Photographers and survey crews keep asking us for a six-rotor drone frame that goes in a car and that they can fit out themselves. I'd like a folding hexacopter frame, sold as a kit without motors, propellers, speed controllers, flight controller or battery. Plan on 2,000 a year. The motor circle is 650 mm, for 12 inch propellers. With the propellers off it must fold without tools into an 800 x 300 x 340 mm case, landing gear on and motors up to 60 mm across left in place.

Ready to fly it weighs about 3 kg. Battery and small camera are 1.5 kg of that, and the frame gets 695 g. Each motor pulls up to 15 N and shouldn't tip more than a degree under it. It has to take a 4 g landing on grass or gravel, with 160 mm clear underneath for the camera. Motors use M3 screws 16, 19 or 25 mm apart. The battery is a 14.8 V pack, up to 54 x 38 mm in section, on 20 mm straps. The frame has to share its current out, up to 18.5 A a motor, and give the flight controller 5 V. That controller is up to 38 x 60 mm and 50 g, and hates vibration. The receiver and antenna want to sit away from the power wiring. The pilot must be able to tell front from back in the air.

Try to make it for about 120 dollars. We have milling, turning, printing, sheet metal, routing, a circuit-board line, plastic and rubber moulding, and anodising, plus suppliers for castings, extrusions, springs and fasteners. Carbon we can only buy in finished; we don't roll or cut it here.

## Design

**What flight and landing ask of the frame**

Full thrust is 15 N at each motor, 325 mm from the centre. A 4 g landing at 3 kg gives 3 x 9.81 x 4 / 2 = 59 N, so I take 60 N on each of two skids. Neighbouring motors also sit 325 mm apart, so 305 mm propellers clear each other by 20 mm.

**Four arms swing, two stay put**

Folding the arms downward fails. From the pivot to the tip of the motor mount is 326 mm, and the arm plane is only 244 mm above the floor. So the arms swing sideways. The case is long enough for the two side arms to stay fixed, at 718 mm over their mounts, which saves two joints. The other four fold toward them.

A 60 degree swing would lay each arm parallel to its side arm, only 28.6 mm away, and the mounts are 37 mm wide. At 50 degrees the motor centres end up 82 mm apart, which leaves room for 60 mm motors.

**The arm tube**

Each arm is a stock 16 x 14 mm tube, 250 mm long, with I = 1331 mm4. A side arm is the worse case: it is held at its root and 39 mm further out, which leaves a 253 mm overhang. Bending stress is 15 x 253 x 8 / 1331 = 23 MPa.

Stiffness decides the material. In carbon at 70 GPa the tube alone tips the motor by 0.33 degrees. Glass-epoxy at 20 GPa would tip it 1.1 degrees, over the limit before the hub gives at all. Aluminium is as stiff as the carbon but adds about 105 g over the six arms and two legs. So the tubes are bought in carbon, with cross holes and end notches cut by the supplier.

**A pivot without float and a lock without tools**

Each folding arm turns on two shoulder screws, 3.98 mm in reamed 4 mm holes. A play of 0.02 mm there becomes about 0.1 mm at the motor. Wave washers of 80 N/mm, pressed from 1.05 to 0.7 mm, hold the plates on the socket with 28 N, so the root doesn't rattle.

A plain locking screw would need a tool. Instead the tube snaps into a C-shaped clip 54.5 mm from the pivot, and into a second one at 62 mm when folded. The closed back of each clip is the stop. Thrust loads the open clip with 15 x 292 / 54.5 = 80 N and the pivot with 65 N. The mouth faces sideways, so thrust doesn't push the tube out. I expect release at about 3 N m, or 10 N by hand at the motor.

The side arms use the same socket with plain M3 screws, and a slit holder drawn tight on the tube. It carries 15 x 292 / 39 = 112 N.

**Hub plates: where grams cost money**

The arms run between two twelve-sided plates, 184 mm across flats and 21 mm apart. Clips, holders and side-arm sockets tie them together, so they bend as a pair.

Glass-epoxy, routed here, would serve the price. But with hub plates and battery plate of 2 mm FR4 the frame would weigh 761 g, 66 g over the limit. So all three are 1.5 mm carbon sheet, bought in cut to shape, with the pivot holes reamed by the supplier. At 45 GPa it matches 2 mm glass-epoxy at 20 GPa in bending (1.5³ x 45 = 152 against 2³ x 20 = 160). It takes the two hub plates from 175 to 107 g and the battery plate from 36 to 22 g. The 1.6 mm motor plates are FR4. Deck and tray carry little and are phenolic laminate.

**Motor seats that stay level**

Each mount takes 30 mm of tube in a slit neck with four screws. Two 2.9 mm keys enter the 3 mm notch in the tube's end, so tightening the clamp can't roll the motor by more than about half a degree. Slots in the motor plate cover all three screw spacings. The two front mounts are red and the other four black.

Wires run through the tube, out between the socket's two ears and into the hub's 48 x 50 mm opening. Carbon conducts, so the wires must be sleeved. The carbon hub and battery plates conduct too, so the kit includes a braided sleeve for the battery lead where it passes them, and polyimide film to stick over the power board's solder side.

**Legs for grass and gravel**

The legs are 220 mm of the same tube, 21 degrees from upright. At the mouth of the leg mount the 60 N acts on a 77 mm lever, and the tube bears 28 MPa. The skids are 10 x 8 mm carbon tube. With half the load at each foam sleeve, the skid bears 30 x 89.5 x 5 / 290 = 46 MPa at the tee.

**Battery below, electronics above**

Four 45 mm posts hang the battery plate under the hub. The bay is 60 mm wide between posts and 42.5 mm high under the screw heads. Four more posts carry the deck for receiver and antenna.

A power board sits on 3 mm spacers over the hub opening. It has wire holes for the battery and six speed controllers, and supplies the 5 V. Four hollow silicone dampers carry the controller tray above it.

**How the pieces are made**

At 12,000 each of motor mounts and sockets and 16,000 clips a year, moulds pay and milling doesn't. Mounts, sockets, clips, holders, leg mounts and tees are PA6-GF30. Posts are turned aluminium; dampers and sleeves are pressed in moulds. Screws, nuts, inserts, washers and spacers are bought.

**Building and servicing**

Arms, legs, top plate and damped tray are built first as groups. Leg mounts and battery posts go on the bottom plate, then each arm in turn, each located by the peg of its clip or holder. The parking clips and the top plate follow, then tray, deck, battery plate and legs. With the deck off, four screws free board, dampers and tray as one unit, which uncovers the upper pivot screws.

**Against the brief**

- Motor circle and propellers: met, 650 mm with 20 mm between tips.
- Folded size: met, 718 x 270 x 304 mm in a case of 800 x 300 x 340 mm, by hand; release force to be tested.
- Mass: to be tested. Carbon takes 68 g off the hub plates and 14 g off the battery plate, so I estimate 761 - 68 - 14 = 679 g against 695 g. That leaves only 16 g for the four arm latches named below, and for the power board's copper and components and the kit's sleeve and film, which the estimate leaves out, so a complete frame must be weighed with them; what the carbon adds to the price has to be quoted.
- Motor tilt: to be tested. The tube gives 0.33 degrees; with the hub I estimate 0.6.
- 4 g landing: to be tested. The tubes bear only 28 and 46 MPa, but the moulded leg parts and the hub plate still need a drop test.
- Camera room: met, 184 mm against 160 mm.
- Motor screws, battery section, straps and controller size: met. The motor slots span 16 to 25 mm, the 60 x 42.5 mm bay takes the 54 x 38 mm pack, the 42 mm slots take 20 mm straps, and the 43 x 67 mm tray takes a 38 x 60 mm controller.
- Current sharing, 5 V supply and damping: to be tested. The board's heat at 6 x 18.5 = 111 A, its 5 V at 1.5 A and the vibration that reaches a 50 g controller have to be measured.
- Receiver and antenna: met, on a deck 45 mm above the hub. The carbon plates shade the antenna from a pilot below, so radio range with the drone overhead has to be tested.
- Front from back: met by the red mounts.
- Cost: not costed against the 120 dollars; parts, moulds and assembly have to be priced at 2,000 a year. Routed glass-epoxy and phenolic, moulded nylon and stock tube sizes serve it; the bought-in carbon plates work against it.

Three weak spots remain. The clip is the only lock, so a sideways knock of about 10 N at a motor can start an arm folding. In flight that could drop 3 kg on someone, so a safe lock is still missed. Each folding arm needs a sprung latch on the hub that closes behind the opened tube by itself and is lifted by hand to fold. Its shape, its spring and the knock it must hold have to be worked out and tested. The hub adds nearly as much tilt as the tubes, and the lowest arm vibration has still to be measured. At about four times the stated landing load, the leg mount's clamping lug should break first.

The model that follows doesn't have the latches yet. No frame may go out without them.

design.py (build123d, millimetres) builds the pieces and their assembly, and ends with product, the parts list, where each made piece names the folder of its shop programs. Part 1 of 2:

FILE: design.py
"""Folding six-arm multirotor frame, sold without motors, controller or battery."""

import math

from build123d import *


# ---- Stock and fasteners
HUB_T, BATTERY_T, PLATE_T, MOTOR_PLATE_T, THIN_T = 1.5, 1.5, 2, 1.6, 1.5
TUBE_D = 16  # standard 16 x 14 carbon tube; clips, necks, sockets and tees are sized to it
TUBE_WALL = 1
CARBON_DENSITY = 1.55e-3  # g/mm3
SKID_D = 10
SCREW_D, SCREW_PITCH, SCREW_HOLE = 2.5, 0.45, 2.7  # M2.5 for all but the pivots
HEAD_ROOM = 5.2
NUT_AF, NUT_H, NUT_HEX_H, NUT_COLLAR_D = 5, 3.5, 2.3, 4.7  # nylon-insert nut, DIN 985 pattern
PAST_SEAT = NUT_H + 2 * SCREW_PITCH  # a screw stands two pitches out of its nut
NUT_POCKET, CUP_AF, CUP_H = 5.1, 7.4, 2  # pockets and cups keep the nuts from turning
PINCH_AT, PINCH_SCREW_L = 12.4, 14  # the screw across a slit clamp's ears
PINCH_T = PINCH_SCREW_L - PAST_SEAT
CROSS_HOLE, CROSS_SCREW_L = 2.6, 25  # the screw that pins a tube in its socket
CROSS_GRIP = CROSS_SCREW_L - PAST_SEAT
NOTCH_W, NOTCH_L = 3, 3.5  # across a tube's outer end, square to its cross hole
KEY_W, KEY_L, KEY_H = 2.9, 3, 1.3  # in the notch, it sets the motor level and the skid fore and aft
INSERT_D, INSERT_L = 3.5, 4  # heat-set insert
SLIT = 1.6
DRAFT, SLIT_DRAFT = 1, 0.6
CUTTER_R = 1.1  # least inside corner of the routed plates

# ---- Arms
MOTOR_R = 325
PIVOT_R = 33
FOLD = 50
ARM_L = 250
ARM_ANGLES = {"right": 0, "rear right": 60, "rear left": 120, "left": 180, "front left": 240, "front right": 300}
FOLD_WAY = {"rear right": -1, "rear left": 1, "front left": -1, "front right": 1}
FIXED_ARMS = ("right", "left")
TAIL_SIDE = {"right": 1, "left": -1, **{arm: -way for arm, way in FOLD_WAY.items()}}  # where an arm's clip or holder is screwed
OPEN_CLIP_AT, PARK_CLIP_AT, HOLDER_AT = 54.5, 62, 39  # from the pivot

# ---- Centre plates
GAP = 21
HUB_AF, HUB_SIDES, HUB_CORNER_R = 184, 12, 4
SCALLOP_W, SCALLOP_DEPTH, SCALLOP_BLEND = 39, 7, 8
HUB_OPENING = [(24, 12), (9, 25)]  # wire opening under the board
SIDE_WINDOW = [(31.5, 22.5), (53.5, 33), (51.5, 45), (38.5, 45)]
END_WINDOW = [(0, 32.5), (13, 44), (-13, 44)]
MAST_HOLES_Y = (57, 78)
PIVOT_HOLE = 4  # reamed H7
SIDE_HOLE, KEY_HOLE = 3.2, 3.2  # for a side arm's M3 screw, and for the key that tightens its holder

# ---- Pivot screw and its wave washer, which presses the plate on the socket with about 30 N
PIVOT_HEAD_D, PIVOT_HEAD_H = 7, 1.6
SHOULDER_D, SHOULDER_L = 3.98, 3
PIVOT_THREAD_D, PIVOT_PITCH, PIVOT_THREAD_L, PIVOT_INSERT_D = 3, 0.5, 4, 4
WAVE_D, WAVE_BORE, WAVE_T, WAVE_FREE, WAVE_GAP = 9, 4.3, 0.25, 1.05, 0.7
PIVOT_INSERT_SUNK = SHOULDER_L - HUB_T - WAVE_GAP  # in a folding arm; a side arm's inserts are flush

# ---- Pivot socket: it fills the gap at its two lands, and clears the plates elsewhere
LAND_D, LAND_H = 8, 0.2
SOCKET_H, SOCKET_W, SOCKET_FLAT = GAP - 2 * LAND_H, CROSS_GRIP, 8.6
SOCKET_L, SOCKET_SEAT, SOCKET_SHOULDER = 23, 7, 8.5
NOSE_R, FORK_DEPTH, FORK_EAR = 4.2, 5, 4.6
SOCKET_SLIT_FROM = 6
CROSS_SCREW_AT = 16
SOCKET_WIRE_HOLE = 11

# ---- Clip: lets go at about 3 N m on the arm, ten times a rotor's torque, with 1.3% of strain in its jaws
CLIP_T, CLIP_JAW_T = 8, 9.6
CLIP_TAIL, CLIP_JAW = 21, 8.5
CLIP_SCREWS = (9, 17)
CLIP_SQUEEZE = 0.1  # each jaw is drawn so far into the seated tube, and presses on it with about 80 N
CLIP_THROAT, CLIP_MOUTH, CLIP_LEAD_IN = 3.5, 15.2, 16.2
CLIP_JAW_ROOT, CLIP_JAW_WALL, CLIP_TIP_WALL = 6, 1.8, 0.8
CLIP_NOTCH_W, CLIP_NOTCH_AT = 8.4, 15.7
CLIP_INSERT_DEPTH = 4.8
CLIP_JAW_HINGE, CLIP_JAW_SWING = 3, 4.5  # where a jaw bends, and by how many degrees at most
PEG_AT, PEG_L, PEG_W, PEG_H, PEG_PLAY = sum(CLIP_SCREWS) / 2, 5, 2.1, 1.2, 0.2  # locates clip or holder in the bottom plate
HOLDER_BORE, HOLDER_EAR = 16.1, 4.2  # before its screw is tightened

# ---- Motor mount, about the motor's axis
FRAME_OUTLINE = [(-34.5, 9.5), (-29.5, 18.5), (26, 18.5), (34, 10)]
FRAME_H, FRAME_WALL, FLOOR_T = 7, 2, 1.5
NOSE_DROP_FROM, NOSE_DROP = 24.5, 2
WAIST_L, WAIST_DEPTH = 30, 0.6
HOOD_H, HOOD_FLAT = 18.4, 10
FANG_ROOT, FANG_TIP, FANG_H = 11, 4, 4
FLOOR_OUTLINE = [(-21.5, 11), (-33, 6.5), (-33, 9.5), (-29, 17.2), (24, 17.2), (19, 8)]
FLOOR_HOLE, FLOOR_SLOT = 7, 6.2  # the slots pass the heads of M3 screws
FLOOR_WINDOW = [(8, 0), (16.5, -6.5), (16.5, 6.5)]
GUSSET, GUSSET_T, GUSSET_TOP = [(-33, 7.6), (-22, 12.4)], 1.5, 1
PLATE_SCREWS = (41, 29)
BOSS_D, BOSS_FOOT, PLATE_SCREW_L = 7.4, -4.2, 10
NECK_END, NECK_AF = -65, 19.4
NECK_RAMP, WIRE_HOLE = 8, 13
NECK_SLIT_TO = -37
NECK_SCREWS_X, NECK_SCREWS_Y = (-60.5, -42), 11.5
NECK_FLANGE_H = 4.8
EAR_D, EAR_TOP, EAR_FOOT, NECK_SCREW_L = 6, 4.6, -5.5, 12
SADDLE_AT, SADDLE_L = -51.5, 7
PILOT_D, PILOT_Y = 1.6, -5

# ---- Motor plate: M3 motor screws 16, 19 or 25 mm apart
MOTOR_PLATE = [(24, 18), (17, 18), (15, 17.2)]
MOTOR_PLATE_END = [(19, 7), (24, 13)]
MOTOR_HOLE, MOTOR_SLOT_W, MOTOR_SCREWS = 8.5, 3.2, (16, 25)

# ---- Deck, battery plate and their posts
POST_D, POST_L, POST_THREAD, POST_CHAMFER = 5, 45, 7, 0.3
POST_DRILL_D, POST_DRILL_DEPTH = 2.05, 9
DECK_OUTLINE = [(37.5, 19), (22, 62.5), (11, 69.5)]
DECK_POSTS = (27.5, 128)
DECK_STRAP_X, DECK_STRAP_L = 32, 39
DECK_TIES = [(22, 0), (18.5, 15)]
DECK_WINDOW = [(14.5, 21.5), (23, 34.5), (16, 48)]
STRAP_W, TIE_L, TIE_W = 3.2, 8, 2.6
BATTERY_W, BATTERY_L, BATTERY_CORNER_R = 73, 141, 3
BATTERY_POSTS = (65, 131)
BATTERY_STRAP, BATTERY_STRAP_L = (31, 30), 42
BATTERY_TIES = [(21, 0), (18, 15), (18, 33), (18, 51)]

# ---- Power board, dampers and tray
BOARD_T, BOARD_W, BOARD_L = 1.6, 46, 72
BOARD_EARS, BOARD_EAR_R = (50, 79), 6.5
BOARD_SCREWS, BOARD_LOBE_R = (46, 40), 3.5  # a key reaches them past the tray's edge
BATTERY_PADS_Y, BATTERY_PAD_HOLE = (19.5, -4), 5.2  # plus and minus, for 8 AWG wire of 4.3 mm
MOTOR_PADS_X, MOTOR_PAD_PITCH, MOTOR_PAD_HOLE = 20, 5.2, 2.2  # three pairs along each edge, for 1.5 mm2 wire of 1.7 mm
SPACER_D, SPACER_L = 5, 3
PRESS_NUT_D, PRESS_NUT_H, PRESS_NUT_HOLE, PRESS_NUT_SHANK = 6.3, 1.5, 4.2, 0.9
TRAY_W, TRAY_L = 43, 67
TRAY_EARS, TRAY_EAR_R = (46, 75), 5.5
EAR_BLEND = 5
DAMPER_H, DAMPER_D, DAMPER_SEAT_D = 6, 10, 8
DAMPER_NECK, DAMPER_LIP_D, DAMPER_LIP_H = 5.5, 8.5, 1.5
DAMPER_BORE, DAMPER_WALL = 3.5, 0.8
DAMPER_LEAN = math.dist(BOARD_EARS, TRAY_EARS) / 2

# ---- Landing gear
LEG_X, LEG_ANGLE, LEG_L = 54, 21, 220
FLANGE_X, FLANGE_Y, FLANGE_T, FLANGE_R = 29, 35, 4, 3.5
LEG_SCREWS = (20, 28)
LEG_BOLT_AT, LEG_BOLT_BOSS_D = 13, 6.4  # cross bolt against twisting
LEG_SOCKET_D, LEG_SOCKET_L, LEG_SEAT, LEG_CORE_D = 20, 23.5, 6, 12.5
LUG_H, LUG_SLIT_L = 7.6, 12
TEE_D, TEE_H, TEE_SEAT = 19.4, 25, 11
TEE_SLEEVE_D, TEE_SLEEVE_L = 13.4, 39
TEE_EAR_D, TEE_GUSSET = 7, (7, 6.4)
TEE_BOLT_AT, SKID_SCREW_L = 7.2, 16
TEE_CORE = (7.6, 12.6)
SKID_L, SKID_SPAN = 264, 270
SLEEVE_D, SLEEVE_L, SLEEVE_BORE = 21, 52, 8.5  # EVA foam of 40 Shore C, stretched over the skid
GROOVE_W, GROOVE_PITCH = 2.8, 13
LEAD_IN, ROOT_R = 0.4, 1.2

# ---- Heights that follow
LEG_REACH = LEG_SEAT + LEG_L + TEE_SEAT
BOTTOM_Z = SLEEVE_D / 2 + LEG_REACH * math.cos(math.radians(LEG_ANGLE))
ARM_Z = BOTTOM_Z + HUB_T + GAP / 2
TOP_Z = ARM_Z + GAP / 2
DECK_Z = TOP_Z + HUB_T + POST_L
BATTERY_Z = BOTTOM_Z - POST_L - BATTERY_T
BOARD_Z = TOP_Z + HUB_T + SPACER_L
TRAY_Z = BOARD_Z + BOARD_T + DAMPER_H
MOUNT_AT = MOTOR_R - PIVOT_R
NECK_SEAT = SOCKET_SEAT + ARM_L - MOUNT_AT
ARM_HOLE_AT, LEG_HOLE_AT = CROSS_SCREW_AT - SOCKET_SEAT, LEG_L + LEG_SEAT - LEG_BOLT_AT
NECK_SCREWS = [(x, side * NECK_SCREWS_Y) for x in NECK_SCREWS_X for side in (-1, 1)]
BOSS_NUT_AT = FRAME_H / 2 + MOTOR_PLATE_T - PLATE_SCREW_L + PAST_SEAT
EAR_NUT_AT = EAR_TOP - NECK_SCREW_L + PAST_SEAT
TEE_BOLT_GRIP = SKID_SCREW_L - PAST_SEAT
MOTOR_PADS_Y = [(k - 2.5) * MOTOR_PAD_PITCH for k in range(6)]
FLANGE_PLANE = Plane.XY.rotated((0, LEG_ANGLE, 0))
FLANGE_GRIP = FLANGE_T - LEG_SCREWS[1] / 2 * math.tan(math.radians(DRAFT))
LOW = (Align.CENTER, Align.CENTER, Align.MIN)
HIGH = (Align.CENTER, Align.CENTER, Align.MAX)
QUADRANTS = ((1, 1), (-1, 1), (-1, -1), (1, -1))


def corners(pitch):
    """The four points of a rectangular hole pattern."""
    return [(i * pitch[0] / 2, j * pitch[1] / 2) for i, j in QUADRANTS]


def mirrored(points):
    """Each point in all four quadrants, once."""
    return sorted({(i * x, j * y) for x, y in points for i, j in QUADRANTS})


def both_sides(half):
    """A closed outline from its half on one side of the x axis."""
    return [*half, *[(x, -y) for x, y in reversed(half) if y]]


def all_round(quarter):
    """A closed outline from its first quadrant."""
    return both_sides([*quarter, *[(-x, y) for x, y in reversed(quarter)]])


def outline(points, radius=0):
    """A face through the points, anticlockwise, with rounded corners."""
    turning = sum(a[0] * b[1] - b[0] * a[1] for a, b in zip(points, [*points[1:], points[0]]))
    with BuildSketch(mode=Mode.PRIVATE) as shape:
        Polygon(*(points if turning > 0 else points[::-1]), align=None)
        if radius:
            fillet(shape.vertices(), radius)
    return shape.sketch


def windows(points):
    """One routed window in each quadrant."""
    return [outline([(i * x, j * y) for x, y in points], CUTTER_R) for i, j in QUADRANTS]


def pivot_place(arm):
    """On the arm's pivot in the arm plane, x along the open arm."""
    return Rot(0, 0, ARM_ANGLES[arm]) * Pos(PIVOT_R, 0, ARM_Z)


def clip_places():
    """Four clips hold the folding arms open, four more hold them parked."""
    held = [pivot_place(arm) * Pos(OPEN_CLIP_AT, 0) * Rot(0, 0, 90 * TAIL_SIDE[arm]) for arm in FOLD_WAY]
    parked = [pivot_place(arm) * Rot(0, 0, way * FOLD) * Pos(PARK_CLIP_AT, 0) * Rot(0, 0, 90 * way) for arm, way in FOLD_WAY.items()]
    return held + parked


def holder_places():
    return [pivot_place(arm) * Pos(HOLDER_AT, 0) * Rot(0, 0, 90 * TAIL_SIDE[arm]) for arm in FIXED_ARMS]


def plan(places):
    return [(place.position.X, place.position.Y) for place in places]


CLIP_HOLES = plan(clip * Pos(x, 0) for clip in clip_places() + holder_places() for x in CLIP_SCREWS)
PIVOT_HOLES = plan(pivot_place(arm) for arm in FOLD_WAY)
SIDE_HOLES = plan(pivot_place(arm) for arm in FIXED_ARMS)
LEG_HOLES = [(side * (LEG_X + x), side * y) for side in (1, -1) for x, y in corners(LEG_SCREWS)]


# ---------------------------------------------------------------- Routed plates
# The two centre plates and the battery plate are carbon sheet, 45 GPa. Their supplier cuts them to shape and reams the pivot holes.


def hub_sketch():
    """What the two centre plates share."""
    scallop_r = (SCALLOP_W**2 / 4 + SCALLOP_DEPTH**2) / (2 * SCALLOP_DEPTH)
    scallop_y = HUB_AF / 2 - SCALLOP_DEPTH + scallop_r
    with BuildSketch(mode=Mode.PRIVATE) as hub:
        RegularPolygon(HUB_AF / 2, HUB_SIDES, major_radius=False, rotation=180 / HUB_SIDES)
        with Locations((0, scallop_y), (0, -scallop_y)):
            Circle(scallop_r, mode=Mode.SUBTRACT)
        rim = [v for v in hub.vertices() if abs(v.X) > SCALLOP_W / 2 + 1]
        fillet(rim, HUB_CORNER_R)
        fillet([v for v in hub.vertices() if abs(abs(v.X) - SCALLOP_W / 2) < 0.01], SCALLOP_BLEND)
        add(outline(all_round(HUB_OPENING), HUB_CORNER_R), mode=Mode.SUBTRACT)
        add([outline([(x, end * y) for x, y in END_WINDOW], CUTTER_R) for end in (1, -1)], mode=Mode.SUBTRACT)
        add(windows(SIDE_WINDOW), mode=Mode.SUBTRACT)
        with Locations(*CLIP_HOLES, *mirrored((0, y) for y in MAST_HOLES_Y)):
            Circle(SCREW_HOLE / 2, mode=Mode.SUBTRACT)
        with Locations(*PIVOT_HOLES):
            Circle(PIVOT_HOLE / 2, mode=Mode.SUBTRACT)
        with Locations(*SIDE_HOLES):
            Circle(SIDE_HOLE / 2, mode=Mode.SUBTRACT)
    return hub.sketch


def make_top_plate():
    with BuildPart() as plate:
        extrude(hub_sketch(), HUB_T)
        with Locations(*corners(DECK_POSTS)):
            Hole(SCREW_HOLE / 2)
        with Locations(*corners(BOARD_SCREWS)):
            Hole(PRESS_NUT_HOLE / 2)
    return plate.part


def make_bottom_plate():
    with BuildPart() as plate:
        with BuildSketch():
            add(hub_sketch())
            with Locations(*[Pos(0, 0, -ARM_Z) * grip * Pos(PEG_AT, 0) for grip in clip_places() + holder_places()]):
                SlotOverall(PEG_L + PEG_PLAY, PEG_W + PEG_PLAY, rotation=90, mode=Mode.SUBTRACT)
        extrude(amount=HUB_T)
        with Locations(*plan(holder * Pos(-PINCH_AT, 0) for holder in holder_places())):
            Hole(KEY_HOLE / 2)
        with Locations(*corners(BATTERY_POSTS)):
            Hole(SCREW_HOLE / 2)
        with Locations(*LEG_HOLES):
            Hole(PRESS_NUT_HOLE / 2)
    return plate.part


def make_deck():
    with BuildPart() as deck:
        with BuildSketch():
            add(outline(all_round(DECK_OUTLINE), HUB_CORNER_R))
            add(windows(DECK_WINDOW), mode=Mode.SUBTRACT)
            with Locations(*mirrored([(DECK_STRAP_X, 0)])):
                SlotOverall(DECK_STRAP_L, STRAP_W, rotation=90, mode=Mode.SUBTRACT)
            with Locations(*mirrored(DECK_TIES)):
                SlotOverall(TIE_L, TIE_W, mode=Mode.SUBTRACT)
        extrude(amount=PLATE_T)
        with Locations(*corners(DECK_POSTS)):
            Hole(SCREW_HOLE / 2)
    return deck.part


def make_battery_plate():
    with BuildPart() as plate:
        with BuildSketch():
            RectangleRounded(BATTERY_W, BATTERY_L, BATTERY_CORNER_R)
            with Locations(*mirrored([BATTERY_STRAP])):  # for 20 mm straps
                SlotOverall(BATTERY_STRAP_L, STRAP_W, rotation=90, mode=Mode.SUBTRACT)
            with Locations(*mirrored(BATTERY_TIES)):
                SlotOverall(TIE_L, TIE_W, mode=Mode.SUBTRACT)
        extrude(amount=BATTERY_T)
        with Locations(*corners(BATTERY_POSTS)):
            Hole(SCREW_HOLE / 2)
    return plate.part


def make_motor_plate():
    near, far = MOTOR_SCREWS
    with BuildPart() as plate:
        with BuildSketch():
            add(outline(all_round(MOTOR_PLATE_END + MOTOR_PLATE), 1.5))
            with PolarLocations((near + far) / 4, 4, start_angle=45):
                SlotCenterToCenter((far - near) / 2, MOTOR_SLOT_W, mode=Mode.SUBTRACT)
        extrude(amount=MOTOR_PLATE_T)
        Hole(MOTOR_HOLE / 2)
        with Locations(*corners(PLATE_SCREWS)):
            Hole(SCREW_HOLE / 2)
    return plate.part


def eared_sketch(width, length, ears, ear_r):
    """A rectangle with a diagonal ear and a damper hole at each corner."""
    with BuildSketch(mode=Mode.PRIVATE) as shape:
        Rectangle(width, length)
        for (x, y), (i, j) in zip(corners(ears), QUADRANTS):
            with Locations((x - i * ear_r, y - j * ear_r)):
                SlotCenterToCenter(2 * ear_r * math.sqrt(2), 2 * ear_r, rotation=45 * i * j)
        roots = [v for v in shape.vertices() if abs(abs(v.X) - width / 2) < 0.001 or abs(abs(v.Y) - length / 2) < 0.001]
        fillet(roots, EAR_BLEND)
        with Locations(*corners(ears)):
            Circle(DAMPER_NECK / 2, mode=Mode.SUBTRACT)
    return shape.sketch


def make_tray():
    with BuildPart() as tray:
        extrude(eared_sketch(TRAY_W, TRAY_L, TRAY_EARS, TRAY_EAR_R), THIN_T)
    return tray.part


def make_power_board():
    with BuildPart() as board:
        with BuildSketch() as shape:
            add(eared_sketch(BOARD_W, BOARD_L, BOARD_EARS, BOARD_EAR_R))
            with Locations(*corners(BOARD_SCREWS)):
                Circle(BOARD_LOBE_R)
            lobe_roots = [v for v in shape.vertices() if abs(abs(v.X) - BOARD_W / 2) < 0.001 and abs(abs(v.Y) - BOARD_SCREWS[1] / 2) < BOARD_LOBE_R]
            fillet(lobe_roots, CUTTER_R)
        extrude(amount=BOARD_T)
        with Locations(*corners(BOARD_SCREWS)):
            Hole(SCREW_HOLE / 2)
        with Locations(*[(0, y) for y in BATTERY_PADS_Y]):
            Hole(BATTERY_PAD_HOLE / 2)
        with Locations(*[(side * MOTOR_PADS_X, y) for side in (1, -1) for y in MOTOR_PADS_Y]):
            Hole(MOTOR_PAD_HOLE / 2)
    return board.part


# ---------------------------------------------------------------- Tubes and posts
# The tubes are stock roll-wrapped carbon with a 3K twill skin, 70 GPa lengthwise, ground to +-0.05 outside.
# Their supplier saws them to length, and cuts cross hole and notch in one set-up, square to each other.


def tube(diameter, length):
    with BuildPart(mode=Mode.PRIVATE) as stock:
        with BuildSketch():
            Circle(diameter / 2)
            Circle(diameter / 2 - TUBE_WALL, mode=Mode.SUBTRACT)
        extrude(amount=length)
    return stock.part


def make_arm_tube():
    with BuildPart() as arm:
        add(tube(TUBE_D, ARM_L))
        with Locations(Plane.XZ * Pos(0, ARM_HOLE_AT)):
            Hole(CROSS_HOLE / 2)
        with Locations((0, 0, ARM_L)):
            Box(2 * TUBE_D, NOTCH_W, NOTCH_L, align=HIGH, mode=Mode.SUBTRACT)
    return arm.part


def make_leg_tube():
    with BuildPart() as leg:
        add(tube(TUBE_D, LEG_L))
        with Locations(Plane.XZ * Pos(0, LEG_HOLE_AT)):
            Hole(CROSS_HOLE / 2)
        Box(2 * TUBE_D, NOTCH_W, NOTCH_L, align=LOW, mode=Mode.SUBTRACT)
    return leg.part


def make_skid_tube():
    return tube(SKID_D, SKID_L)


def make_post():
    with BuildPart() as post:
        Cylinder(POST_D / 2, POST_L, align=LOW)
        chamfer(post.edges().filter_by(GeomType.CIRCLE), POST_CHAMFER)
        for end in (Plane.XY.offset(POST_L), Plane(origin=(0, 0, 0), z_dir=(0, 0, -1))):
            with Locations(end):
                Cylinder(SCREW_D / 2, POST_THREAD, align=HIGH, mode=Mode.SUBTRACT)
                Cylinder(POST_DRILL_D / 2, POST_DRILL_DEPTH, align=HIGH, mode=Mode.SUBTRACT)
    return post.part


# ---------------------------------------------------------------- Mouldings


def tube_seat(plane, diameter, depth):
    """The room for a tube, from its mouth on the plane inward, with a lead-in."""
    with BuildPart(plane, mode=Mode.PRIVATE) as seat:
        Cylinder(diameter / 2, depth, align=HIGH)
        Cone(diameter / 2, diameter / 2 + LEAD_IN, LEAD_IN, align=HIGH)
    return seat.part


def keyed_seat(plane, depth):
    """A tube's seat with two keys on its floor, along the plane's y, for the notch in the tube's end."""
    with BuildPart(mode=Mode.PRIVATE) as keys:
        with Locations(plane.offset(-depth)), GridLocations(0, TUBE_D, 1, 2):
            Box(KEY_W, 2 * KEY_H, KEY_L, align=LOW)
        chamfer(keys.edges().group_by(Axis(plane.origin, plane.z_dir))[-1], LEAD_IN)
    return tube_seat(plane, TUBE_D, depth) - keys.part


def sink(shape, plane, depth):
    """A drafted pocket of that shape, which widens from its floor on the plane out to its mouth."""
    with BuildPart(mode=Mode.PRIVATE) as pocket:
        with BuildSketch(plane):
            add(shape)
        extrude(amount=depth, taper=-DRAFT)
    return pocket.part


def slit(plane, width, depth):
    """A drafted clamping slit along the plane's x, from its mouth on the plane inward."""
    with BuildPart(mode=Mode.PRIVATE) as fin:
        with BuildSketch(plane.reverse()):
            Rectangle(width, SLIT)
        extrude(amount=depth, taper=SLIT_DRAFT)
    return fin.part


def hexagon(across_flats, rotation=0):
    with BuildSketch(mode=Mode.PRIVATE) as shape:
        RegularPolygon(across_flats / 2, 6, major_radius=False, rotation=rotation)
    return shape.sketch


def disc(diameter):
    with BuildSketch(mode=Mode.PRIVATE) as shape:
        Circle(diameter / 2)
    return shape.sketch


def facing(origin, way, x_dir=(1, 0, 0)):
    return Plane(origin, x_dir=x_dir, z_dir=way)


def nut_cup(seat, depth):
    """A six-sided rim round a nut's seat, which reaches that deep into the wall below it."""
    with BuildPart(mode=Mode.PRIVATE) as cup:
        with BuildSketch(seat.offset(-depth)):
            add(hexagon(CUP_AF))
        extrude(amount=depth + CUP_H, taper=DRAFT)
        add(sink(hexagon(NUT_POCKET), seat, CUP_H + 1), mode=Mode.SUBTRACT)
    return cup.part


UP, DOWN = (0, 0, 1), (0, 0, -1)


def frame_inside(inset=FRAME_WALL):
    """The plan of the motor mount's frame, that far inside its rim."""
    with BuildSketch(mode=Mode.PRIVATE) as shape:
        add(outline(both_sides(FRAME_OUTLINE)))
        offset(amount=-inset, kind=Kind.INTERSECTION)
    return shape.sketch


def frame_heights():
    """How high the frame's wall stands: level sides, an arch over the neck, two teeth under the nose."""
    (rear, _), (hood_to, half_w), flank, (tip, tip_y) = FRAME_OUTLINE
    top = FRAME_H / 2
    with BuildPart(mode=Mode.PRIVATE) as heights:
        with BuildSketch(Plane.XZ):
            add(outline([(rear, -top), (tip, -top), (tip, top - NOSE_DROP), (NOSE_DROP_FROM, top), (rear, top)]))
        extrude(amount=half_w, both=True)
        with BuildSketch(Plane.YZ.offset(rear)):
            add(outline(all_round([(half_w, top), (HOOD_FLAT / 2, HOOD_H / 2)])))
        extrude(amount=hood_to - rear + FRAME_WALL / 2)
        for side in (1, -1):
            a, b = Vector(flank[0], side * flank[1], -top), Vector(tip, side * tip_y, -top)
            with BuildSketch(Plane((a + b) / 2, x_dir=b - a, z_dir=(b - a).cross(Vector(UP)))):
                add(outline([(-FANG_ROOT / 2, 0), (-FANG_TIP / 2, -FANG_H), (FANG_TIP / 2, -FANG_H), (FANG_ROOT / 2, 0)]))
            extrude(amount=FRAME_WALL + 0.2, both=True)
    return heights.part


def make_motor_mount():
    top, rear, half_w = FRAME_H / 2, FRAME_OUTLINE[0][0], FRAME_OUTLINE[1][1]
    neck_r = NECK_AF / 2 / math.cos(math.pi / 8)
    near, far = MOTOR_SCREWS
    with BuildPart() as mount:
        # Frame
        extrude(outline(both_sides(FRAME_OUTLINE)), HOOD_H / 2, both=True, taper=DRAFT)
        add(frame_heights(), mode=Mode.INTERSECT)
        with BuildSketch(), Locations((0, half_w), (0, -half_w)):
            add(outline(both_sides([(-WAIST_L / 2 - 2, 0), (-WAIST_L / 2, WAIST_DEPTH), (WAIST_L / 2, WAIST_DEPTH), (WAIST_L / 2 + 2, 0)])))
        extrude(amount=FRAME_H, both=True, taper=-DRAFT, mode=Mode.SUBTRACT)
        for way in (UP, DOWN):
            add(sink(frame_inside(), facing((0, 0, -top), way), HOOD_H), mode=Mode.SUBTRACT)
        # Floor, with ways to the motor's screws
        with BuildSketch(Plane.XY.offset(-top)):
            add(outline(both_sides(FLOOR_OUTLINE)))
            Circle(FLOOR_HOLE / 2, mode=Mode.SUBTRACT)
            with PolarLocations((near + far) / 4, 4, start_angle=45):
                SlotCenterToCenter((far - near) / 2, FLOOR_SLOT, mode=Mode.SUBTRACT)
            add([outline([(end * x, y) for x, y in FLOOR_WINDOW], 1) for end in (1, -1)], mode=Mode.SUBTRACT)
        extrude(amount=FLOOR_T)
        with BuildSketch(Plane.XY.offset(FLOOR_T - top)):
            for side in (1, -1):
                a, b = (Vector(x, side * y) for x, y in GUSSET)
                with Locations((a + b) / 2):
                    Rectangle((b - a).length, GUSSET_T, rotation=math.degrees(math.atan2(b.Y - a.Y, b.X - a.X)))
        extrude(amount=GUSSET_TOP + top - FLOOR_T, taper=DRAFT)
        # Bosses for the motor plate
        with Locations(*[(x, y, BOSS_FOOT) for x, y in corners(PLATE_SCREWS)]):
            Cone(BOSS_D / 2, BOSS_D / 2 - 0.15, top - BOSS_FOOT, align=LOW)
        # Neck
        with BuildPart():
            with BuildSketch(Plane.YZ.offset(NECK_END)):
                RegularPolygon(neck_r, 8)
                Rectangle(2 * NECK_SCREWS_Y, NECK_FLANGE_H)
            extrude(amount=rear + FRAME_WALL / 2 - NECK_END)
            with BuildSketch(Plane.XZ):
                for side in (1, -1):
                    ramp = [(rear - NECK_RAMP, neck_r), (rear, HOOD_H / 2), (0, HOOD_H / 2), (0, HOOD_H), (rear - NECK_RAMP, HOOD_H)]
                    add(outline([(x, side * z) for x, z in ramp]))
                with Locations((SADDLE_AT, HOOD_H / 2 + 2)):
                    Rectangle(SADDLE_L, 4)
            extrude(amount=neck_r, both=True, mode=Mode.SUBTRACT)
        # Clamping ears, round above and six-sided below
        with BuildSketch(), Locations(*[(x, y - math.copysign(EAR_D / 4, y)) for x, y in NECK_SCREWS]):
            SlotCenterToCenter(EAR_D / 2, EAR_D, rotation=90)
        extrude(amount=EAR_TOP, taper=DRAFT)
        with BuildSketch(facing((0, 0, 0), DOWN)), Locations(*NECK_SCREWS):
            add(hexagon(CUP_AF))
        extrude(amount=-EAR_FOOT, taper=DRAFT)
        # Screw holes, head room and nut pockets
        pockets = [sink(disc(HEAD_ROOM), facing((x, y, EAR_TOP), UP), neck_r) for x, y in NECK_SCREWS]
        for seats, z in ((NECK_SCREWS, EAR_NUT_AT), (corners(PLATE_SCREWS), BOSS_NUT_AT)):
            pockets += [sink(hexagon(NUT_POCKET), facing((x, y, z), DOWN), neck_r) for x, y in seats]
        add(pockets, mode=Mode.SUBTRACT)
        with Locations(*NECK_SCREWS, *corners(PLATE_SCREWS)):
            Cylinder(SCREW_HOLE / 2, HOOD_H, mode=Mode.SUBTRACT)
        with Locations((SADDLE_AT, PILOT_Y, 0)):
            Cylinder(PILOT_D / 2, HOOD_H, align=LOW, mode=Mode.SUBTRACT)
        add(neck_core(), mode=Mode.SUBTRACT)
    return mount.part


def neck_core():
    """Tube seat, wire hole and clamping slit of the motor mount."""
    mouth = facing((NECK_END, 0, 0), (-1, 0, 0), (0, 1, 0))
    with BuildPart(mouth, mode=Mode.PRIVATE) as core:
        Cylinder(WIRE_HOLE / 2, FRAME_OUTLINE[0][0] + FRAME_WALL + 0.5 - NECK_END, align=HIGH)
    return core.part + keyed_seat(mouth, NECK_SEAT - NECK_END) + slit(mouth, 2 * NECK_SCREWS_Y + CUP_AF + 2, NECK_SLIT_TO - NECK_END)


def socket_core():
    """Tube seat, wire hole and clamping slit of the pivot socket."""
    mouth = facing((SOCKET_L, 0, 0), (1, 0, 0), UP)
    with BuildPart(mouth, mode=Mode.PRIVATE) as core:
        Cylinder(SOCKET_WIRE_HOLE / 2, SOCKET_L - FORK_DEPTH + 0.5, align=HIGH)
    return core.part + tube_seat(mouth, TUBE_D, SOCKET_L - SOCKET_SEAT) + slit(mouth, SOCKET_H + 1, SOCKET_L - SOCKET_SLIT_FROM)


def make_pivot_socket():
    half_w, half_h, flat = SOCKET_W / 2, SOCKET_H / 2, SOCKET_FLAT / 2
    with BuildPart() as socket:
        with BuildSketch() as shape:
            with BuildLine():
                CenterArc((0, 0), NOSE_R, 0, 360)
                Polyline((SOCKET_SHOULDER, half_w), (SOCKET_L, half_w), (SOCKET_L, -half_w), (SOCKET_SHOULDER, -half_w))
            make_hull()
        extrude(amount=half_h, both=True)
        with BuildSketch(Plane.YZ):
            add(outline(all_round([(half_w, half_h - half_w + flat), (flat, half_h)])))
        extrude(amount=SOCKET_L, both=True, mode=Mode.INTERSECT)
        Cylinder(LAND_D / 2, GAP)
        add(nut_cup(facing((CROSS_SCREW_AT, half_w, 0), (0, 1, 0)), 1))
        # The fork lets the motor's wires out of the tube
        with BuildSketch(Plane.XZ), Locations((FORK_DEPTH - SOCKET_L / 2, 0)):
            RectangleRounded(SOCKET_L, SOCKET_H - 2 * FORK_EAR, 1)
        extrude(amount=half_w, both=True, taper=-DRAFT, mode=Mode.SUBTRACT)
        add(socket_core(), mode=Mode.SUBTRACT)
        Hole(PIVOT_INSERT_D / 2)
        with Locations(Plane.XZ * Pos(CROSS_SCREW_AT, 0)):
            Hole(CROSS_HOLE / 2)
    return socket.part


def tail_insert_holes():
    """Two holes for inserts in each face of a clip or holder that meets a plate."""
    with BuildPart(mode=Mode.PRIVATE) as holes:
        with Locations(*[facing((x, 0, side * GAP / 2), (0, 0, side)) for side in (1, -1) for x in CLIP_SCREWS]):
            Cylinder(INSERT_D / 2, CLIP_INSERT_DEPTH, align=HIGH)
    return holes.part


def tail_peg():
    """The peg under a clip or holder, with a lead-in."""
    with BuildPart(mode=Mode.PRIVATE) as peg:
        with BuildSketch(facing((PEG_AT, 0, -GAP / 2), DOWN)):
            SlotOverall(PEG_L, PEG_W, rotation=90)
        extrude(amount=PEG_H, both=True)
        chamfer(peg.faces().sort_by(Axis.Z)[0].edges(), LEAD_IN)
    return peg.part


def make_clip():
    r, top = TUBE_D / 2 - CLIP_SQUEEZE, GAP / 2
    # A straight ramp runs from the bore to the throat of each jaw
    reach = CLIP_THROAT + CLIP_SQUEEZE
    ramp = math.atan2(reach, CLIP_MOUTH / 2) - math.acos(r / math.hypot(reach, CLIP_MOUTH / 2))
    foot, throat = (CLIP_SQUEEZE - r * math.sin(ramp), r * math.cos(ramp)), (-CLIP_THROAT, CLIP_MOUTH / 2)
    with BuildPart() as clip:
        with BuildSketch(Plane.XZ) as profile:
            jaw = [(-CLIP_JAW, CLIP_LEAD_IN / 2), (-CLIP_JAW, CLIP_LEAD_IN / 2 + CLIP_TIP_WALL), (0, r + CLIP_JAW_WALL), (CLIP_JAW_ROOT, top), (CLIP_TAIL, top)]
            add(outline(both_sides([foot, throat, *jaw])))
            with Locations((CLIP_SQUEEZE, 0)):
                Circle(r, mode=Mode.SUBTRACT)
            with Locations((CLIP_NOTCH_AT + CLIP_TAIL / 2, 0)):
                SlotCenterToCenter(CLIP_TAIL, CLIP_NOTCH_W, mode=Mode.SUBTRACT)
            fillet(profile.vertices().group_by(Axis.X)[-1], 1)
            fillet(profile.vertices().group_by(Axis.X)[0], 0.3)
        extrude(amount=CLIP_JAW_T / 2, both=True, taper=DRAFT / 2)
        # The jaws widen toward their tips
        with BuildSketch():
            add(outline(both_sides([(-CLIP_JAW, CLIP_JAW_T / 2), (CLIP_JAW_ROOT, CLIP_T / 2), (CLIP_TAIL, CLIP_T / 2)])))
        extrude(amount=GAP, both=True, mode=Mode.INTERSECT)
        add(tail_peg())
        add(tail_insert_holes(), mode=Mode.SUBTRACT)
    return clip.part


def holder_core():
    """Screw hole and nut pocket of the holder's ears."""
    with BuildPart(mode=Mode.PRIVATE) as core:
        with Locations((-PINCH_AT, 0, 0)):
            Cylinder(SCREW_HOLE / 2, GAP)
        add(sink(hexagon(NUT_POCKET, 90), facing((-PINCH_AT, 0, PINCH_T / 2), UP), GAP / 2))
    return core.part


def make_holder():
    """A clip's tail on a slit eye, which its screw draws tight round a side arm"""
    ear_end = -PINCH_AT - HOLDER_EAR
    with BuildPart() as holder:
        with BuildSketch(Plane.XZ) as profile:
            Circle(GAP / 2)
            Rectangle(CLIP_TAIL, GAP, align=(Align.MIN, Align.CENTER))
            add(outline([(0, -PINCH_T / 2), (ear_end, -PINCH_T / 2), (ear_end, PINCH_T / 2 + CUP_H), (0, PINCH_T / 2 + CUP_H)], 1))
            Circle(HOLDER_BORE / 2, mode=Mode.SUBTRACT)
            Rectangle(GAP, SLIT, align=(Align.MAX, Align.CENTER), mode=Mode.SUBTRACT)
            with Locations((CLIP_NOTCH_AT + CLIP_TAIL / 2, 0)):
                SlotCenterToCenter(CLIP_TAIL, CLIP_NOTCH_W, mode=Mode.SUBTRACT)
            fillet(profile.vertices().group_by(Axis.X)[-1], 1)
        extrude(amount=CLIP_T / 2, both=True, taper=DRAFT / 2)
        with Locations(*[facing((0, side * CLIP_T / 2, 0), (0, side, 0)) for side in (1, -1)]):
            Cone(HOLDER_BORE / 2, HOLDER_BORE / 2 + LEAD_IN, LEAD_IN, align=HIGH, mode=Mode.SUBTRACT)
        add(tail_peg())
        add([tail_insert_holes(), holder_core()], mode=Mode.SUBTRACT)
    return holder.part


def leg_core():
    """Tube seat, lightening hole and clamping slit of the leg mount."""
    mouth = facing((0, 0, -LEG_SOCKET_L), DOWN)
    with BuildPart(mode=Mode.PRIVATE) as core:
        add(tube_seat(mouth, TUBE_D, LEG_SOCKET_L - LEG_SEAT))
        with Locations((0, 0, -LEG_SEAT)):
            Cone(LEG_CORE_D / 2, LEG_CORE_D / 2 - 0.2, LEG_SEAT + FLANGE_T, align=LOW)
        add(slit(facing((-PINCH_AT, 0, -LEG_SOCKET_L), DOWN), PINCH_AT, LUG_SLIT_L))
    return core.part

def make_leg_mount():
    """About the leg's axis, with the flange slanted."""
    half_x, half_y = FLANGE_X / 2, FLANGE_Y / 2
    crown = half_y * math.tan(math.radians(DRAFT))
    lug, bolt = Plane.XZ * Pos(-PINCH_AT, LUG_H / 2 - LEG_SOCKET_L), Plane.XZ * Pos(0, -LEG_BOLT_AT)
    with BuildPart() as mount:
        with BuildSketch(FLANGE_PLANE) as flange:
            add(outline(both_sides([(half_x, 0), (half_x - crown, half_y), (crown - half_x, half_y), (-half_x, 0)])))
            fillet([v for v in flange.vertices() if abs(v.Y) > 1], FLANGE_R)
        extrude(amount=-FLANGE_T)
        with BuildSketch(facing((0, 0, 0), FLANGE_PLANE.x_dir, (0, 1, 0))):
            add(outline([(-half_y, 0), (-half_y, crown - FLANGE_T), (0, -FLANGE_T), (half_y, crown - FLANGE_T), (half_y, 0)]))
        extrude(amount=FLANGE_X, both=True, mode=Mode.INTERSECT)
        with Locations((0, 0, FLANGE_T)):
            Cylinder(LEG_SOCKET_D / 2, LEG_SOCKET_L + FLANGE_T, align=HIGH)
        split(bisect_by=FLANGE_PLANE, keep=Keep.BOTTOM)
        fillet([e for e in mount.edges().filter_by(GeomType.ELLIPSE) if abs(math.hypot((e @ 0.5).X, (e @ 0.5).Y) - LEG_SOCKET_D / 2) < 0.01
                and FLANGE_PLANE.to_local_coords(e @ 0.5).Z < -1], ROOT_R)
        with BuildSketch(Plane(lug), mode=Mode.PRIVATE) as ears, Locations((1, 0)):
            RectangleRounded(LUG_H + 3, LUG_H, 1.5)
        extrude(ears.sketch, PINCH_T / 2, taper=DRAFT)
        extrude(ears.sketch, PINCH_T / 2 + CUP_H, dir=(0, 1, 0), taper=DRAFT)
        add(sink(hexagon(NUT_POCKET), facing((-PINCH_AT, PINCH_T / 2, LUG_H / 2 - LEG_SOCKET_L), (0, 1, 0)), LEG_SOCKET_D / 2), mode=Mode.SUBTRACT)
        with BuildSketch(Plane(bolt)):
            Circle(LEG_BOLT_BOSS_D / 2)
        extrude(amount=CROSS_GRIP / 2, both=True, taper=DRAFT)
        add(nut_cup(facing((0, CROSS_GRIP / 2, -LEG_BOLT_AT), (0, 1, 0)), 1.5))
        for place, hole in ((lug, SCREW_HOLE), (bolt, CROSS_HOLE)):
            with Locations(place):
                Cylinder(hole / 2, CROSS_SCREW_L, mode=Mode.SUBTRACT)
        add(leg_core(), mode=Mode.SUBTRACT)
        with Locations(FLANGE_PLANE), Locations(*corners(LEG_SCREWS)):
            Cylinder(SCREW_HOLE / 2, FLANGE_T, align=HIGH, mode=Mode.SUBTRACT)
    return mount.part


def tee_core():
    """Leg seat, lightening pocket and clamping slit of the tee."""
    with BuildPart(mode=Mode.PRIVATE) as core:
        add(keyed_seat(facing((0, 0, TEE_H), UP, (0, 1, 0)), TEE_H - TEE_SEAT))
        with BuildSketch(facing((0, 0, TEE_SEAT), DOWN)):
            RectangleRounded(*TEE_CORE, 2)
        extrude(amount=TEE_SEAT, taper=DRAFT)
        add(slit(facing((0, 0, TEE_H), UP, (0, 1, 0)), TEE_SLEEVE_L + 1, TEE_H))
    return core.part


def skid_core(end):
    return tube_seat(facing((0, end * TEE_SLEEVE_L / 2, 0), (0, end, 0)), SKID_D, TEE_SLEEVE_L / 2)


def make_tee():
    ear_z = TEE_H - TEE_EAR_D / 2
    with BuildPart() as tee:
        # The upright narrows into the skid's sleeve
        with BuildSketch():
            Circle(TEE_SLEEVE_D / 2 - 0.1)
        with BuildSketch(Plane.XY.offset(TEE_BOLT_AT)):
            Circle(TEE_D / 2)
        loft()
        with Locations((0, 0, TEE_BOLT_AT)):
            Cylinder(TEE_D / 2, TEE_H - TEE_BOLT_AT, align=LOW)
        Cylinder(TEE_SLEEVE_D / 2, TEE_SLEEVE_L, rotation=(90, 0, 0))
        # Clamping ears, with a gusset at each root
        with BuildPart():
            with BuildSketch(Plane.YZ), Locations((0, ear_z)):
                SlotCenterToCenter(2 * PINCH_AT, TEE_EAR_D)
            extrude(amount=TEE_GUSSET[0], both=True, taper=DRAFT / 2)
            with BuildSketch():
                add(outline(all_round([TEE_GUSSET, (PINCH_T / 2, PINCH_AT - HEAD_ROOM / 2), (PINCH_T / 2, PINCH_AT + TEE_EAR_D)])))
            extrude(amount=TEE_H + 1, mode=Mode.INTERSECT)
        with Locations(*[Plane.YZ * Pos(y, z) for y, z in ((-PINCH_AT, ear_z), (PINCH_AT, ear_z), (0, TEE_BOLT_AT))]):
            Hole(SCREW_HOLE / 2)
        for side, pocket in ((1, disc(HEAD_ROOM)), (-1, hexagon(NUT_POCKET))):
            add(sink(pocket, facing((side * TEE_BOLT_GRIP / 2, 0, TEE_BOLT_AT), (side, 0, 0), (0, 1, 0)), TEE_D / 2), mode=Mode.SUBTRACT)
        add([tee_core(), skid_core(1), skid_core(-1)], mode=Mode.SUBTRACT)
    return tee.part


def make_sleeve():
    with BuildPart() as sleeve:
        with BuildSketch(Plane.XZ) as section:
            add(outline([(SLEEVE_BORE / 2, -SLEEVE_L / 2), (SLEEVE_D / 2, -SLEEVE_L / 2), (SLEEVE_D / 2, SLEEVE_L / 2), (SLEEVE_BORE / 2, SLEEVE_L / 2)]))
            fillet(section.vertices().group_by(Axis.X)[-1], 1)
            with Locations((SLEEVE_D / 2, 0)), GridLocations(0, GROOVE_PITCH, 1, 3):
                Circle(GROOVE_W / 2, mode=Mode.SUBTRACT)
        revolve(axis=Axis.Z)
    return sleeve.part


def barrel(end_d, waist_d):
    """The damper's leaning body between board and tray."""
    with BuildPart(mode=Mode.PRIVATE) as body:
        for share, d in ((0, end_d), (0.5, waist_d), (1, end_d)):
            with BuildSketch(Plane.XY.offset(share * DAMPER_H)), Locations((share * DAMPER_LEAN, 0)):
                Circle(d / 2)
        loft()
    return body.part


def damper_ends():
    """Where the two necks start, with the thickness that each passes."""
    return (facing((0, 0, 0), DOWN), BOARD_T), (facing((DAMPER_LEAN, 0, DAMPER_H), UP), THIN_T)


def make_damper():
    with BuildPart() as damper:
        add(barrel(DAMPER_SEAT_D, DAMPER_D))
        add(barrel(DAMPER_BORE, DAMPER_D - 2 * DAMPER_WALL), mode=Mode.SUBTRACT)
        for plane, grip in damper_ends():
            with BuildSketch(facing(plane.origin, plane.x_dir.cross(plane.z_dir))) as section:
                add(outline([(DAMPER_BORE / 2, 0), (DAMPER_NECK / 2, 0), (DAMPER_NECK / 2, grip), (DAMPER_LIP_D / 2, grip),
                             (DAMPER_LIP_D / 2, grip + DAMPER_LIP_H), (DAMPER_BORE / 2, grip + DAMPER_LIP_H)]))
                fillet(section.vertices().group_by(Axis.X)[-1].sort_by(Axis.Y)[-1], 0.8)
            revolve(axis=Axis(plane.origin, plane.z_dir))
    return damper.part


# ---------------------------------------------------------------- Bought parts


def shank(length, diameter=SCREW_D):
    with BuildPart(mode=Mode.PRIVATE) as thread:
        Cylinder(diameter / 2, length, align=HIGH)
        chamfer(thread.edges().sort_by(Axis.Z)[0], 0.3)
    return thread.part


def dome(diameter, height, key):
    """A button head with its hexagon socket."""
    with BuildPart(mode=Mode.PRIVATE) as head:
        with BuildSketch(Plane.XZ):
            with BuildLine():
                Polyline((0.25 * diameter, height), (0, height), (0, 0), (diameter / 2, 0), (diameter / 2, 0.15 * height))
                RadiusArc((diameter / 2, 0.15 * height), (0.25 * diameter, height), -0.6 * diameter)
            make_face()
        revolve(axis=Axis.Z)
        with BuildSketch(Plane.XY.offset(height)):
            add(hexagon(key))
        extrude(amount=-0.65 * height, mode=Mode.SUBTRACT)
    return head.part


def make_cap_screw(length):
    with BuildPart() as screw:  # ISO 4762
        Cylinder(2.25, SCREW_D, align=LOW)
        chamfer(screw.edges().sort_by(Axis.Z)[-1], 0.2)
        with BuildSketch(Plane.XY.offset(SCREW_D)):
            add(hexagon(2))
        extrude(amount=-1.4, mode=Mode.SUBTRACT)
        add(shank(length))
    return screw.part


def make_button_screw(length):
    with BuildPart() as screw:  # ISO 7380
        add(dome(4.7, 1.4, 1.5))
        add(shank(length))
    return screw.part


def make_pivot_screw():
    with BuildPart() as screw:
        add(dome(PIVOT_HEAD_D, PIVOT_HEAD_H, 2))
        Cylinder(SHOULDER_D / 2, SHOULDER_L, align=HIGH)
        add(shank(SHOULDER_L + PIVOT_THREAD_L, PIVOT_THREAD_D))
    return screw.part


def make_side_screw():
    with BuildPart() as screw:  # ISO 7380 M3 x 6
        add(dome(5.7, 1.65, 2))
        add(shank(6, PIVOT_THREAD_D))
    return screw.part


def make_wave_washer():
    """A single wave, as it sits between plate and head."""
    with BuildPart() as washer:
        with BuildSketch(Plane.XZ):
            with BuildLine():
                for low in (0, WAVE_T):
                    ThreePointArc((-WAVE_D / 2, low), (0, low + WAVE_GAP - WAVE_T), (WAVE_D / 2, low))
                for x in (-WAVE_D / 2, WAVE_D / 2):
                    Line((x, 0), (x, WAVE_T))
            make_face()
        extrude(amount=WAVE_D, both=True)
        Cylinder(WAVE_D / 2, WAVE_FREE, align=LOW, mode=Mode.INTERSECT)
        Hole(WAVE_BORE / 2)
    return washer.part


def make_nut():
    with BuildPart() as nut:
        extrude(hexagon(NUT_AF), NUT_HEX_H)
        Cylinder(NUT_COLLAR_D / 2, NUT_H, align=LOW)
        chamfer(nut.faces().sort_by(Axis.Z)[-1].edges(), 0.35)
        Hole(SCREW_D / 2)
    return nut.part


def make_press_nut():
    with BuildPart() as nut:
        Cylinder(PRESS_NUT_D / 2, PRESS_NUT_H, align=LOW)
        Cylinder(PRESS_NUT_HOLE / 2, PRESS_NUT_SHANK, align=HIGH)
        Hole(SCREW_D / 2)
    return nut.part


def make_insert(outside, thread):
    with BuildPart() as insert:
        Cylinder(outside / 2, INSERT_L, align=HIGH)
        Hole(thread / 2)
    return insert.part


def make_spacer():
    with BuildPart() as spacer:  # ribs in its bore keep it on the screw
        Cylinder(SPACER_D / 2, SPACER_L, align=LOW)
        Hole(SCREW_HOLE / 2)
    return spacer.part


if __name__ == "__main__":
    FLIP = Rot(180, 0, 0)
    pivots = [pivot_place(arm) for arm in ARM_ANGLES]
    mounts = [pivot * Pos(MOUNT_AT, 0) for pivot in pivots]
    sockets = [pivot * Rot(90 - 90 * TAIL_SIDE[arm], 0, 0) for pivot, arm in zip(pivots, ARM_ANGLES)]
    crosses = [socket * Pos(CROSS_SCREW_AT, 0) * Rot(90, 0, 0) for socket in sockets]
    clips, holders = clip_places(), holder_places()
    clip_seats = [clip * turn * Pos(x, 0, GAP / 2) for clip in clips + holders for turn in (Rot(), FLIP) for x in CLIP_SCREWS]
    lands = {arm: [pivot * turn * Pos(0, 0, GAP / 2) for turn in (Rot(), FLIP)] for pivot, arm in zip(pivots, ARM_ANGLES)}
    insert_seats = [land * Pos(0, 0, -PIVOT_INSERT_SUNK if arm in FOLD_WAY else 0) for arm in ARM_ANGLES for land in lands[arm]]
    pivot_seats, side_seats = ([land * Pos(0, 0, HUB_T) for arm in arms for land in lands[arm]] for arms in (FOLD_WAY, FIXED_ARMS))
    pinches = [holder * Pos(-PINCH_AT, 0) * Rot(0, 0, 90) for holder in holders]
    legs = [Rot(0, 0, angle) * Pos(LEG_X, 0, BOTTOM_Z) * Rot(0, -LEG_ANGLE, 0) for angle in (0, 180)]
    lugs = [leg * Pos(-PINCH_AT, 0, LUG_H / 2 - LEG_SOCKET_L) * Rot(90, 0, 0) for leg in legs]
    leg_bolts = [leg * Pos(0, 0, -LEG_BOLT_AT) * Rot(90, 0, 0) for leg in legs]
    press_seats = [Pos(x, y, TOP_Z) * FLIP for x, y in corners(BOARD_SCREWS)] + [Pos(x, y, BOTTOM_Z + HUB_T) for x, y in LEG_HOLES]
    tees = [leg * Pos(0, 0, -LEG_REACH) for leg in legs]
    tee_ears = [tee * Pos(0, side * PINCH_AT, TEE_H - TEE_EAR_D / 2) * Rot(0, 90, 0) for tee in tees for side in (1, -1)]
    tee_bolts = [tee * Pos(0, 0, TEE_BOLT_AT) * Rot(0, 90, 0) * Rot(0, 0, 90) for tee in tees]
    posts = [Pos(x, y, TOP_Z + HUB_T) for x, y in corners(DECK_POSTS)] + [Pos(x, y, BOTTOM_Z - POST_L) for x, y in corners(BATTERY_POSTS)]
    post_seats = [seat for pattern, upper, lower in ((DECK_POSTS, DECK_Z + PLATE_T, TOP_Z), (BATTERY_POSTS, BOTTOM_Z + HUB_T, BATTERY_Z))
                  for x, y in corners(pattern) for seat in (Pos(x, y, upper), Pos(x, y, lower) * FLIP)]
    dampers = [Pos(x, y, BOARD_Z + BOARD_T) * Rot(0, 0, math.degrees(math.atan2(v - y, u - x))) for (x, y), (u, v) in zip(corners(BOARD_EARS), corners(TRAY_EARS))]

    bottom_plate, top_plate, battery_plate = make_bottom_plate(), make_top_plate(), make_battery_plate()
    arm_tube, socket, mount, motor_plate, clip = make_arm_tube(), make_pivot_socket(), make_motor_mount(), make_motor_plate(), make_clip()
    leg_mount, leg_tube, tee, skid_tube, sleeve = make_leg_mount(), make_leg_tube(), make_tee(), make_skid_tube(), make_sleeve()
    holder, post, damper, spacer, nut = make_holder(), make_post(), make_damper(), make_spacer(), make_nut()
    insert, pivot_insert = make_insert(INSERT_D, SCREW_D), make_insert(PIVOT_INSERT_D, PIVOT_THREAD_D)
    cap = {length: make_cap_screw(length) for length in (6, 8, PLATE_SCREW_L, NECK_SCREW_L, PINCH_SCREW_L, SKID_SCREW_L, CROSS_SCREW_L)}
    button = {length: make_button_screw(length) for length in (8, 10)}
    pivot_screw, wave_washer, side_screw, press_nut = make_pivot_screw(), make_wave_washer(), make_side_screw(), make_press_nut()

    assembly = Compound(children=[
        Pos(0, 0, BOTTOM_Z) * bottom_plate,  # Bottom plate-1
        Pos(0, 0, TOP_Z) * top_plate,  # Top plate-1
        Pos(0, 0, DECK_Z) * make_deck(),  # Deck-1
        Pos(0, 0, BATTERY_Z) * battery_plate,  # Battery plate-1
        Pos(0, 0, BOARD_Z) * make_power_board(),  # Power board-1
        Pos(0, 0, TRAY_Z) * make_tray(),  # Tray-1
        *[at * damper for at in dampers],  # Damper
        *[Pos(x, y, BOARD_Z - SPACER_L) * spacer for x, y in corners(BOARD_SCREWS)],  # Spacer
        *[Pos(x, y, BOARD_Z + BOARD_T) * button[10] for x, y in corners(BOARD_SCREWS)],  # Board screw
        *[at * press_nut for at in press_seats],  # Press nut
        *[at * post for at in posts],  # Post
        *[at * button[8] for at in post_seats],  # Post screw
        *[at * clip for at in clips],  # Clip
        *[at * holder for at in holders],  # Holder
        *[at * FLIP * Pos(0, 0, PINCH_T / 2) * cap[PINCH_SCREW_L] for at in pinches],  # Holder screw
        *[at * Pos(0, 0, PINCH_T / 2) * nut for at in pinches],  # Holder nut
        *[at * insert for at in clip_seats],  # Clip insert
        *[at * Pos(0, 0, HUB_T) * cap[6] for at in clip_seats],  # Clip screw
        *[at * socket for at in sockets],  # Pivot socket
        *[at * pivot_insert for at in insert_seats],  # Pivot insert
        *[at * Pos(0, 0, WAVE_GAP) * pivot_screw for at in pivot_seats],  # Pivot screw
        *[at * wave_washer for at in pivot_seats],  # Wave washer
        *[at * side_screw for at in side_seats],  # Side screw
        *[at * Pos(SOCKET_SEAT, 0) * Rot(0, 90, 0) * arm_tube for at in pivots],  # Arm tube
        *[at * Pos(0, 0, SOCKET_W / 2) * cap[CROSS_SCREW_L] for at in crosses],  # Cross screw
        *[at * FLIP * Pos(0, 0, SOCKET_W / 2) * nut for at in crosses],  # Cross nut
        *[at * mount for at in mounts[:4]],  # Black motor mount
        *[at * mount for at in mounts[4:]],  # Red motor mount
        *[at * Pos(0, 0, FRAME_H / 2) * motor_plate for at in mounts],  # Motor plate
        *[at * Pos(x, y, FRAME_H / 2 + MOTOR_PLATE_T) * cap[PLATE_SCREW_L] for at in mounts for x, y in corners(PLATE_SCREWS)],  # Plate screw
        *[at * Pos(x, y, BOSS_NUT_AT) * FLIP * nut for at in mounts for x, y in corners(PLATE_SCREWS)],  # Plate nut
        *[at * Pos(x, y, EAR_TOP) * cap[NECK_SCREW_L] for at in mounts for x, y in NECK_SCREWS],  # Neck screw
        *[at * Pos(x, y, EAR_NUT_AT) * FLIP * nut for at in mounts for x, y in NECK_SCREWS],  # Neck nut
        *[at * leg_mount for at in legs],  # Leg mount
        *[Pos(x, y, BOTTOM_Z - FLANGE_GRIP) * FLIP * cap[8] for x, y in LEG_HOLES],  # Flange screw
        *[at * Pos(0, 0, CROSS_GRIP / 2) * cap[CROSS_SCREW_L] for at in leg_bolts],  # Leg screw
        *[at * FLIP * Pos(0, 0, CROSS_GRIP / 2) * nut for at in leg_bolts],  # Leg nut
        *[at * Pos(0, 0, PINCH_T / 2) * cap[PINCH_SCREW_L] for at in lugs],  # Lug screw
        *[at * FLIP * Pos(0, 0, PINCH_T / 2) * nut for at in lugs],  # Lug nut
        *[at * Pos(0, 0, TEE_SEAT) * leg_tube for at in tees],  # Leg tube
        *[at * tee for at in tees],  # Tee
        *[at * Pos(0, 0, PINCH_T / 2) * cap[PINCH_SCREW_L] for at in tee_ears],  # Tee screw
        *[at * FLIP * Pos(0, 0, PINCH_T / 2) * nut for at in tee_ears],  # Tee nut
        *[at * Pos(0, 0, TEE_BOLT_GRIP / 2) * cap[SKID_SCREW_L] for at in tee_bolts],  # Skid screw
        *[at * FLIP * Pos(0, 0, TEE_BOLT_GRIP / 2) * nut for at in tee_bolts],  # Skid nut
        *[at * Pos(0, SKID_L / 2) * Rot(90, 0, 0) * skid_tube for at in tees],  # Skid tube
        *[at * Pos(0, end * (SKID_SPAN - SLEEVE_L) / 2) * Rot(90, 0, 0) * sleeve for at in tees for end in (1, -1)],  # Sleeve
    ])

    def made(folder, material, finish, **more):
        return {"folder": folder, "material": material, "finish": finish, **more}

    def bought(name, finish, *pieces):
        return {piece: {"bought": name, "finish": finish} for piece in pieces}

    def carbon_tube(shape, diameter, length, ends=""):
        return {"bought": f"3K roll-wrapped carbon fibre tube {diameter} x {diameter - 2 * TUBE_WALL}, cut to {length}{ends}",
                "material": "carbon fibre", "finish": CARBON_TUBE, "grams": round(shape.volume * CARBON_DENSITY, 1)}

    def carbon_plate(name, shape, thickness, holes=""):
        return {"bought": f"carbon fibre sheet {thickness} thick, cut to shape as {name}{holes}",
                "material": "carbon fibre", "finish": CARBON, "grams": round(shape.volume * CARBON_DENSITY, 1)}

    def copies(piece, each, index=0):
        """The names of the index-th set of that many copies."""
        return [f"{piece}-{index * each + k + 1}" for k in range(each)]

    def way(place, local=UP):
        """A direction of a placed piece, in the product's frame."""
        return [round(v, 6) for v in (place * Pos(*local)).position - place.position]

    def put(names, direction=UP, travel=20):
        return {"put": [names] if isinstance(names, str) else names, "from": list(direction), "travel": travel}

    GLASS_EPOXY, LAMINATE = "FR4", "phenolic laminate"
    NYLON = "PA6-GF30"
    CARBON, CARBON_TUBE, BLACK, RED = "#38383b plastic", "#414143 plastic", "#232325 plastic", "#e2383f plastic"
    BRIGHT, BLACKENED = "stainless steel", "blackened steel"
    arm_names = list(ARM_ANGLES)
    mount_names = copies("Black motor mount", 4) + copies("Red motor mount", 2)
    ARM_PARTS = {"Pivot socket": 1, "Pivot insert": 2, "Arm tube": 1, "Cross screw": 1, "Cross nut": 1,
                 "Motor plate": 1, "Plate screw": 4, "Plate nut": 4, "Neck screw": 4, "Neck nut": 4}
    grip_names = copies("Clip", len(clips)) + copies("Holder", len(holders))
    grip_of = dict(zip([*FOLD_WAY, *FIXED_ARMS], grip_names[: len(FOLD_WAY)] + grip_names[len(clips) :]))
    # Each folding arm with its number, its open clip and its parking clip
    folds = [(arm, arm_names.index(arm), k, len(FOLD_WAY) + k) for k, arm in enumerate(FOLD_WAY)]

    jaws = [(f"{arm} {state} clip {level} jaw", clip_k, side, k)
            for arm, k, held, parked in folds for state, clip_k in (("open", held), ("parking", parked)) for level, side in (("upper", 1), ("lower", -1))]

    def arm_steps(k):
        along, across = way(pivots[k], (1, 0, 0)), way(crosses[k])
        upper, lower = copies("Pivot insert", 2, k)
        return [
            {"group": f"mount {k + 1}", "steps": [
                {"put": [mount_names[k]]}, put(copies("Plate nut", 4, k) + copies("Neck nut", 4, k), DOWN),
                put(copies("Neck screw", 4, k)), put(f"Motor plate-{k + 1}"), put(copies("Plate screw", 4, k))]},
            {"group": f"arm {k + 1}", "steps": [
                {"put": [f"Pivot socket-{k + 1}"]}, put(upper), put(lower, DOWN), put(f"Arm tube-{k + 1}", along, 30),
                put(f"Cross screw-{k + 1}", across, 35), put(f"Cross nut-{k + 1}", [-v for v in across]),
                put(f"@{grip_of[arm_names[k]]} with inserts", along, ARM_L), put(f"@mount {k + 1}", along, 45)]},
        ]

    def grip_steps(k):
        inserts = copies("Clip insert", 4, k)
        steps = [{"put": [grip_names[k]]}, put(inserts[:2]), put(inserts[2:], DOWN)]
        if k >= len(clips):
            steps += [put(f"Holder nut-{k - len(clips) + 1}"), put(f"Holder screw-{k - len(clips) + 1}", DOWN)]
        return {"group": f"{grip_names[k]} with inserts", "steps": steps}

    def tail_screws(grip, side):
        """The two screws of a clip or holder in the top (0) or the bottom (1) plate."""
        return copies("Clip screw", 2, 2 * grip_names.index(grip) + side)

    def root_steps(arm, side):
        """The screw of an arm's socket in the top (0) or the bottom (1) plate."""
        direction = (UP, DOWN)[side]
        if arm in FIXED_ARMS:
            return [put(copies("Side screw", 2, FIXED_ARMS.index(arm))[side], direction)]
        return [put(copies(piece, 2, list(FOLD_WAY).index(arm))[side], direction) for piece in ("Wave washer", "Pivot screw")]
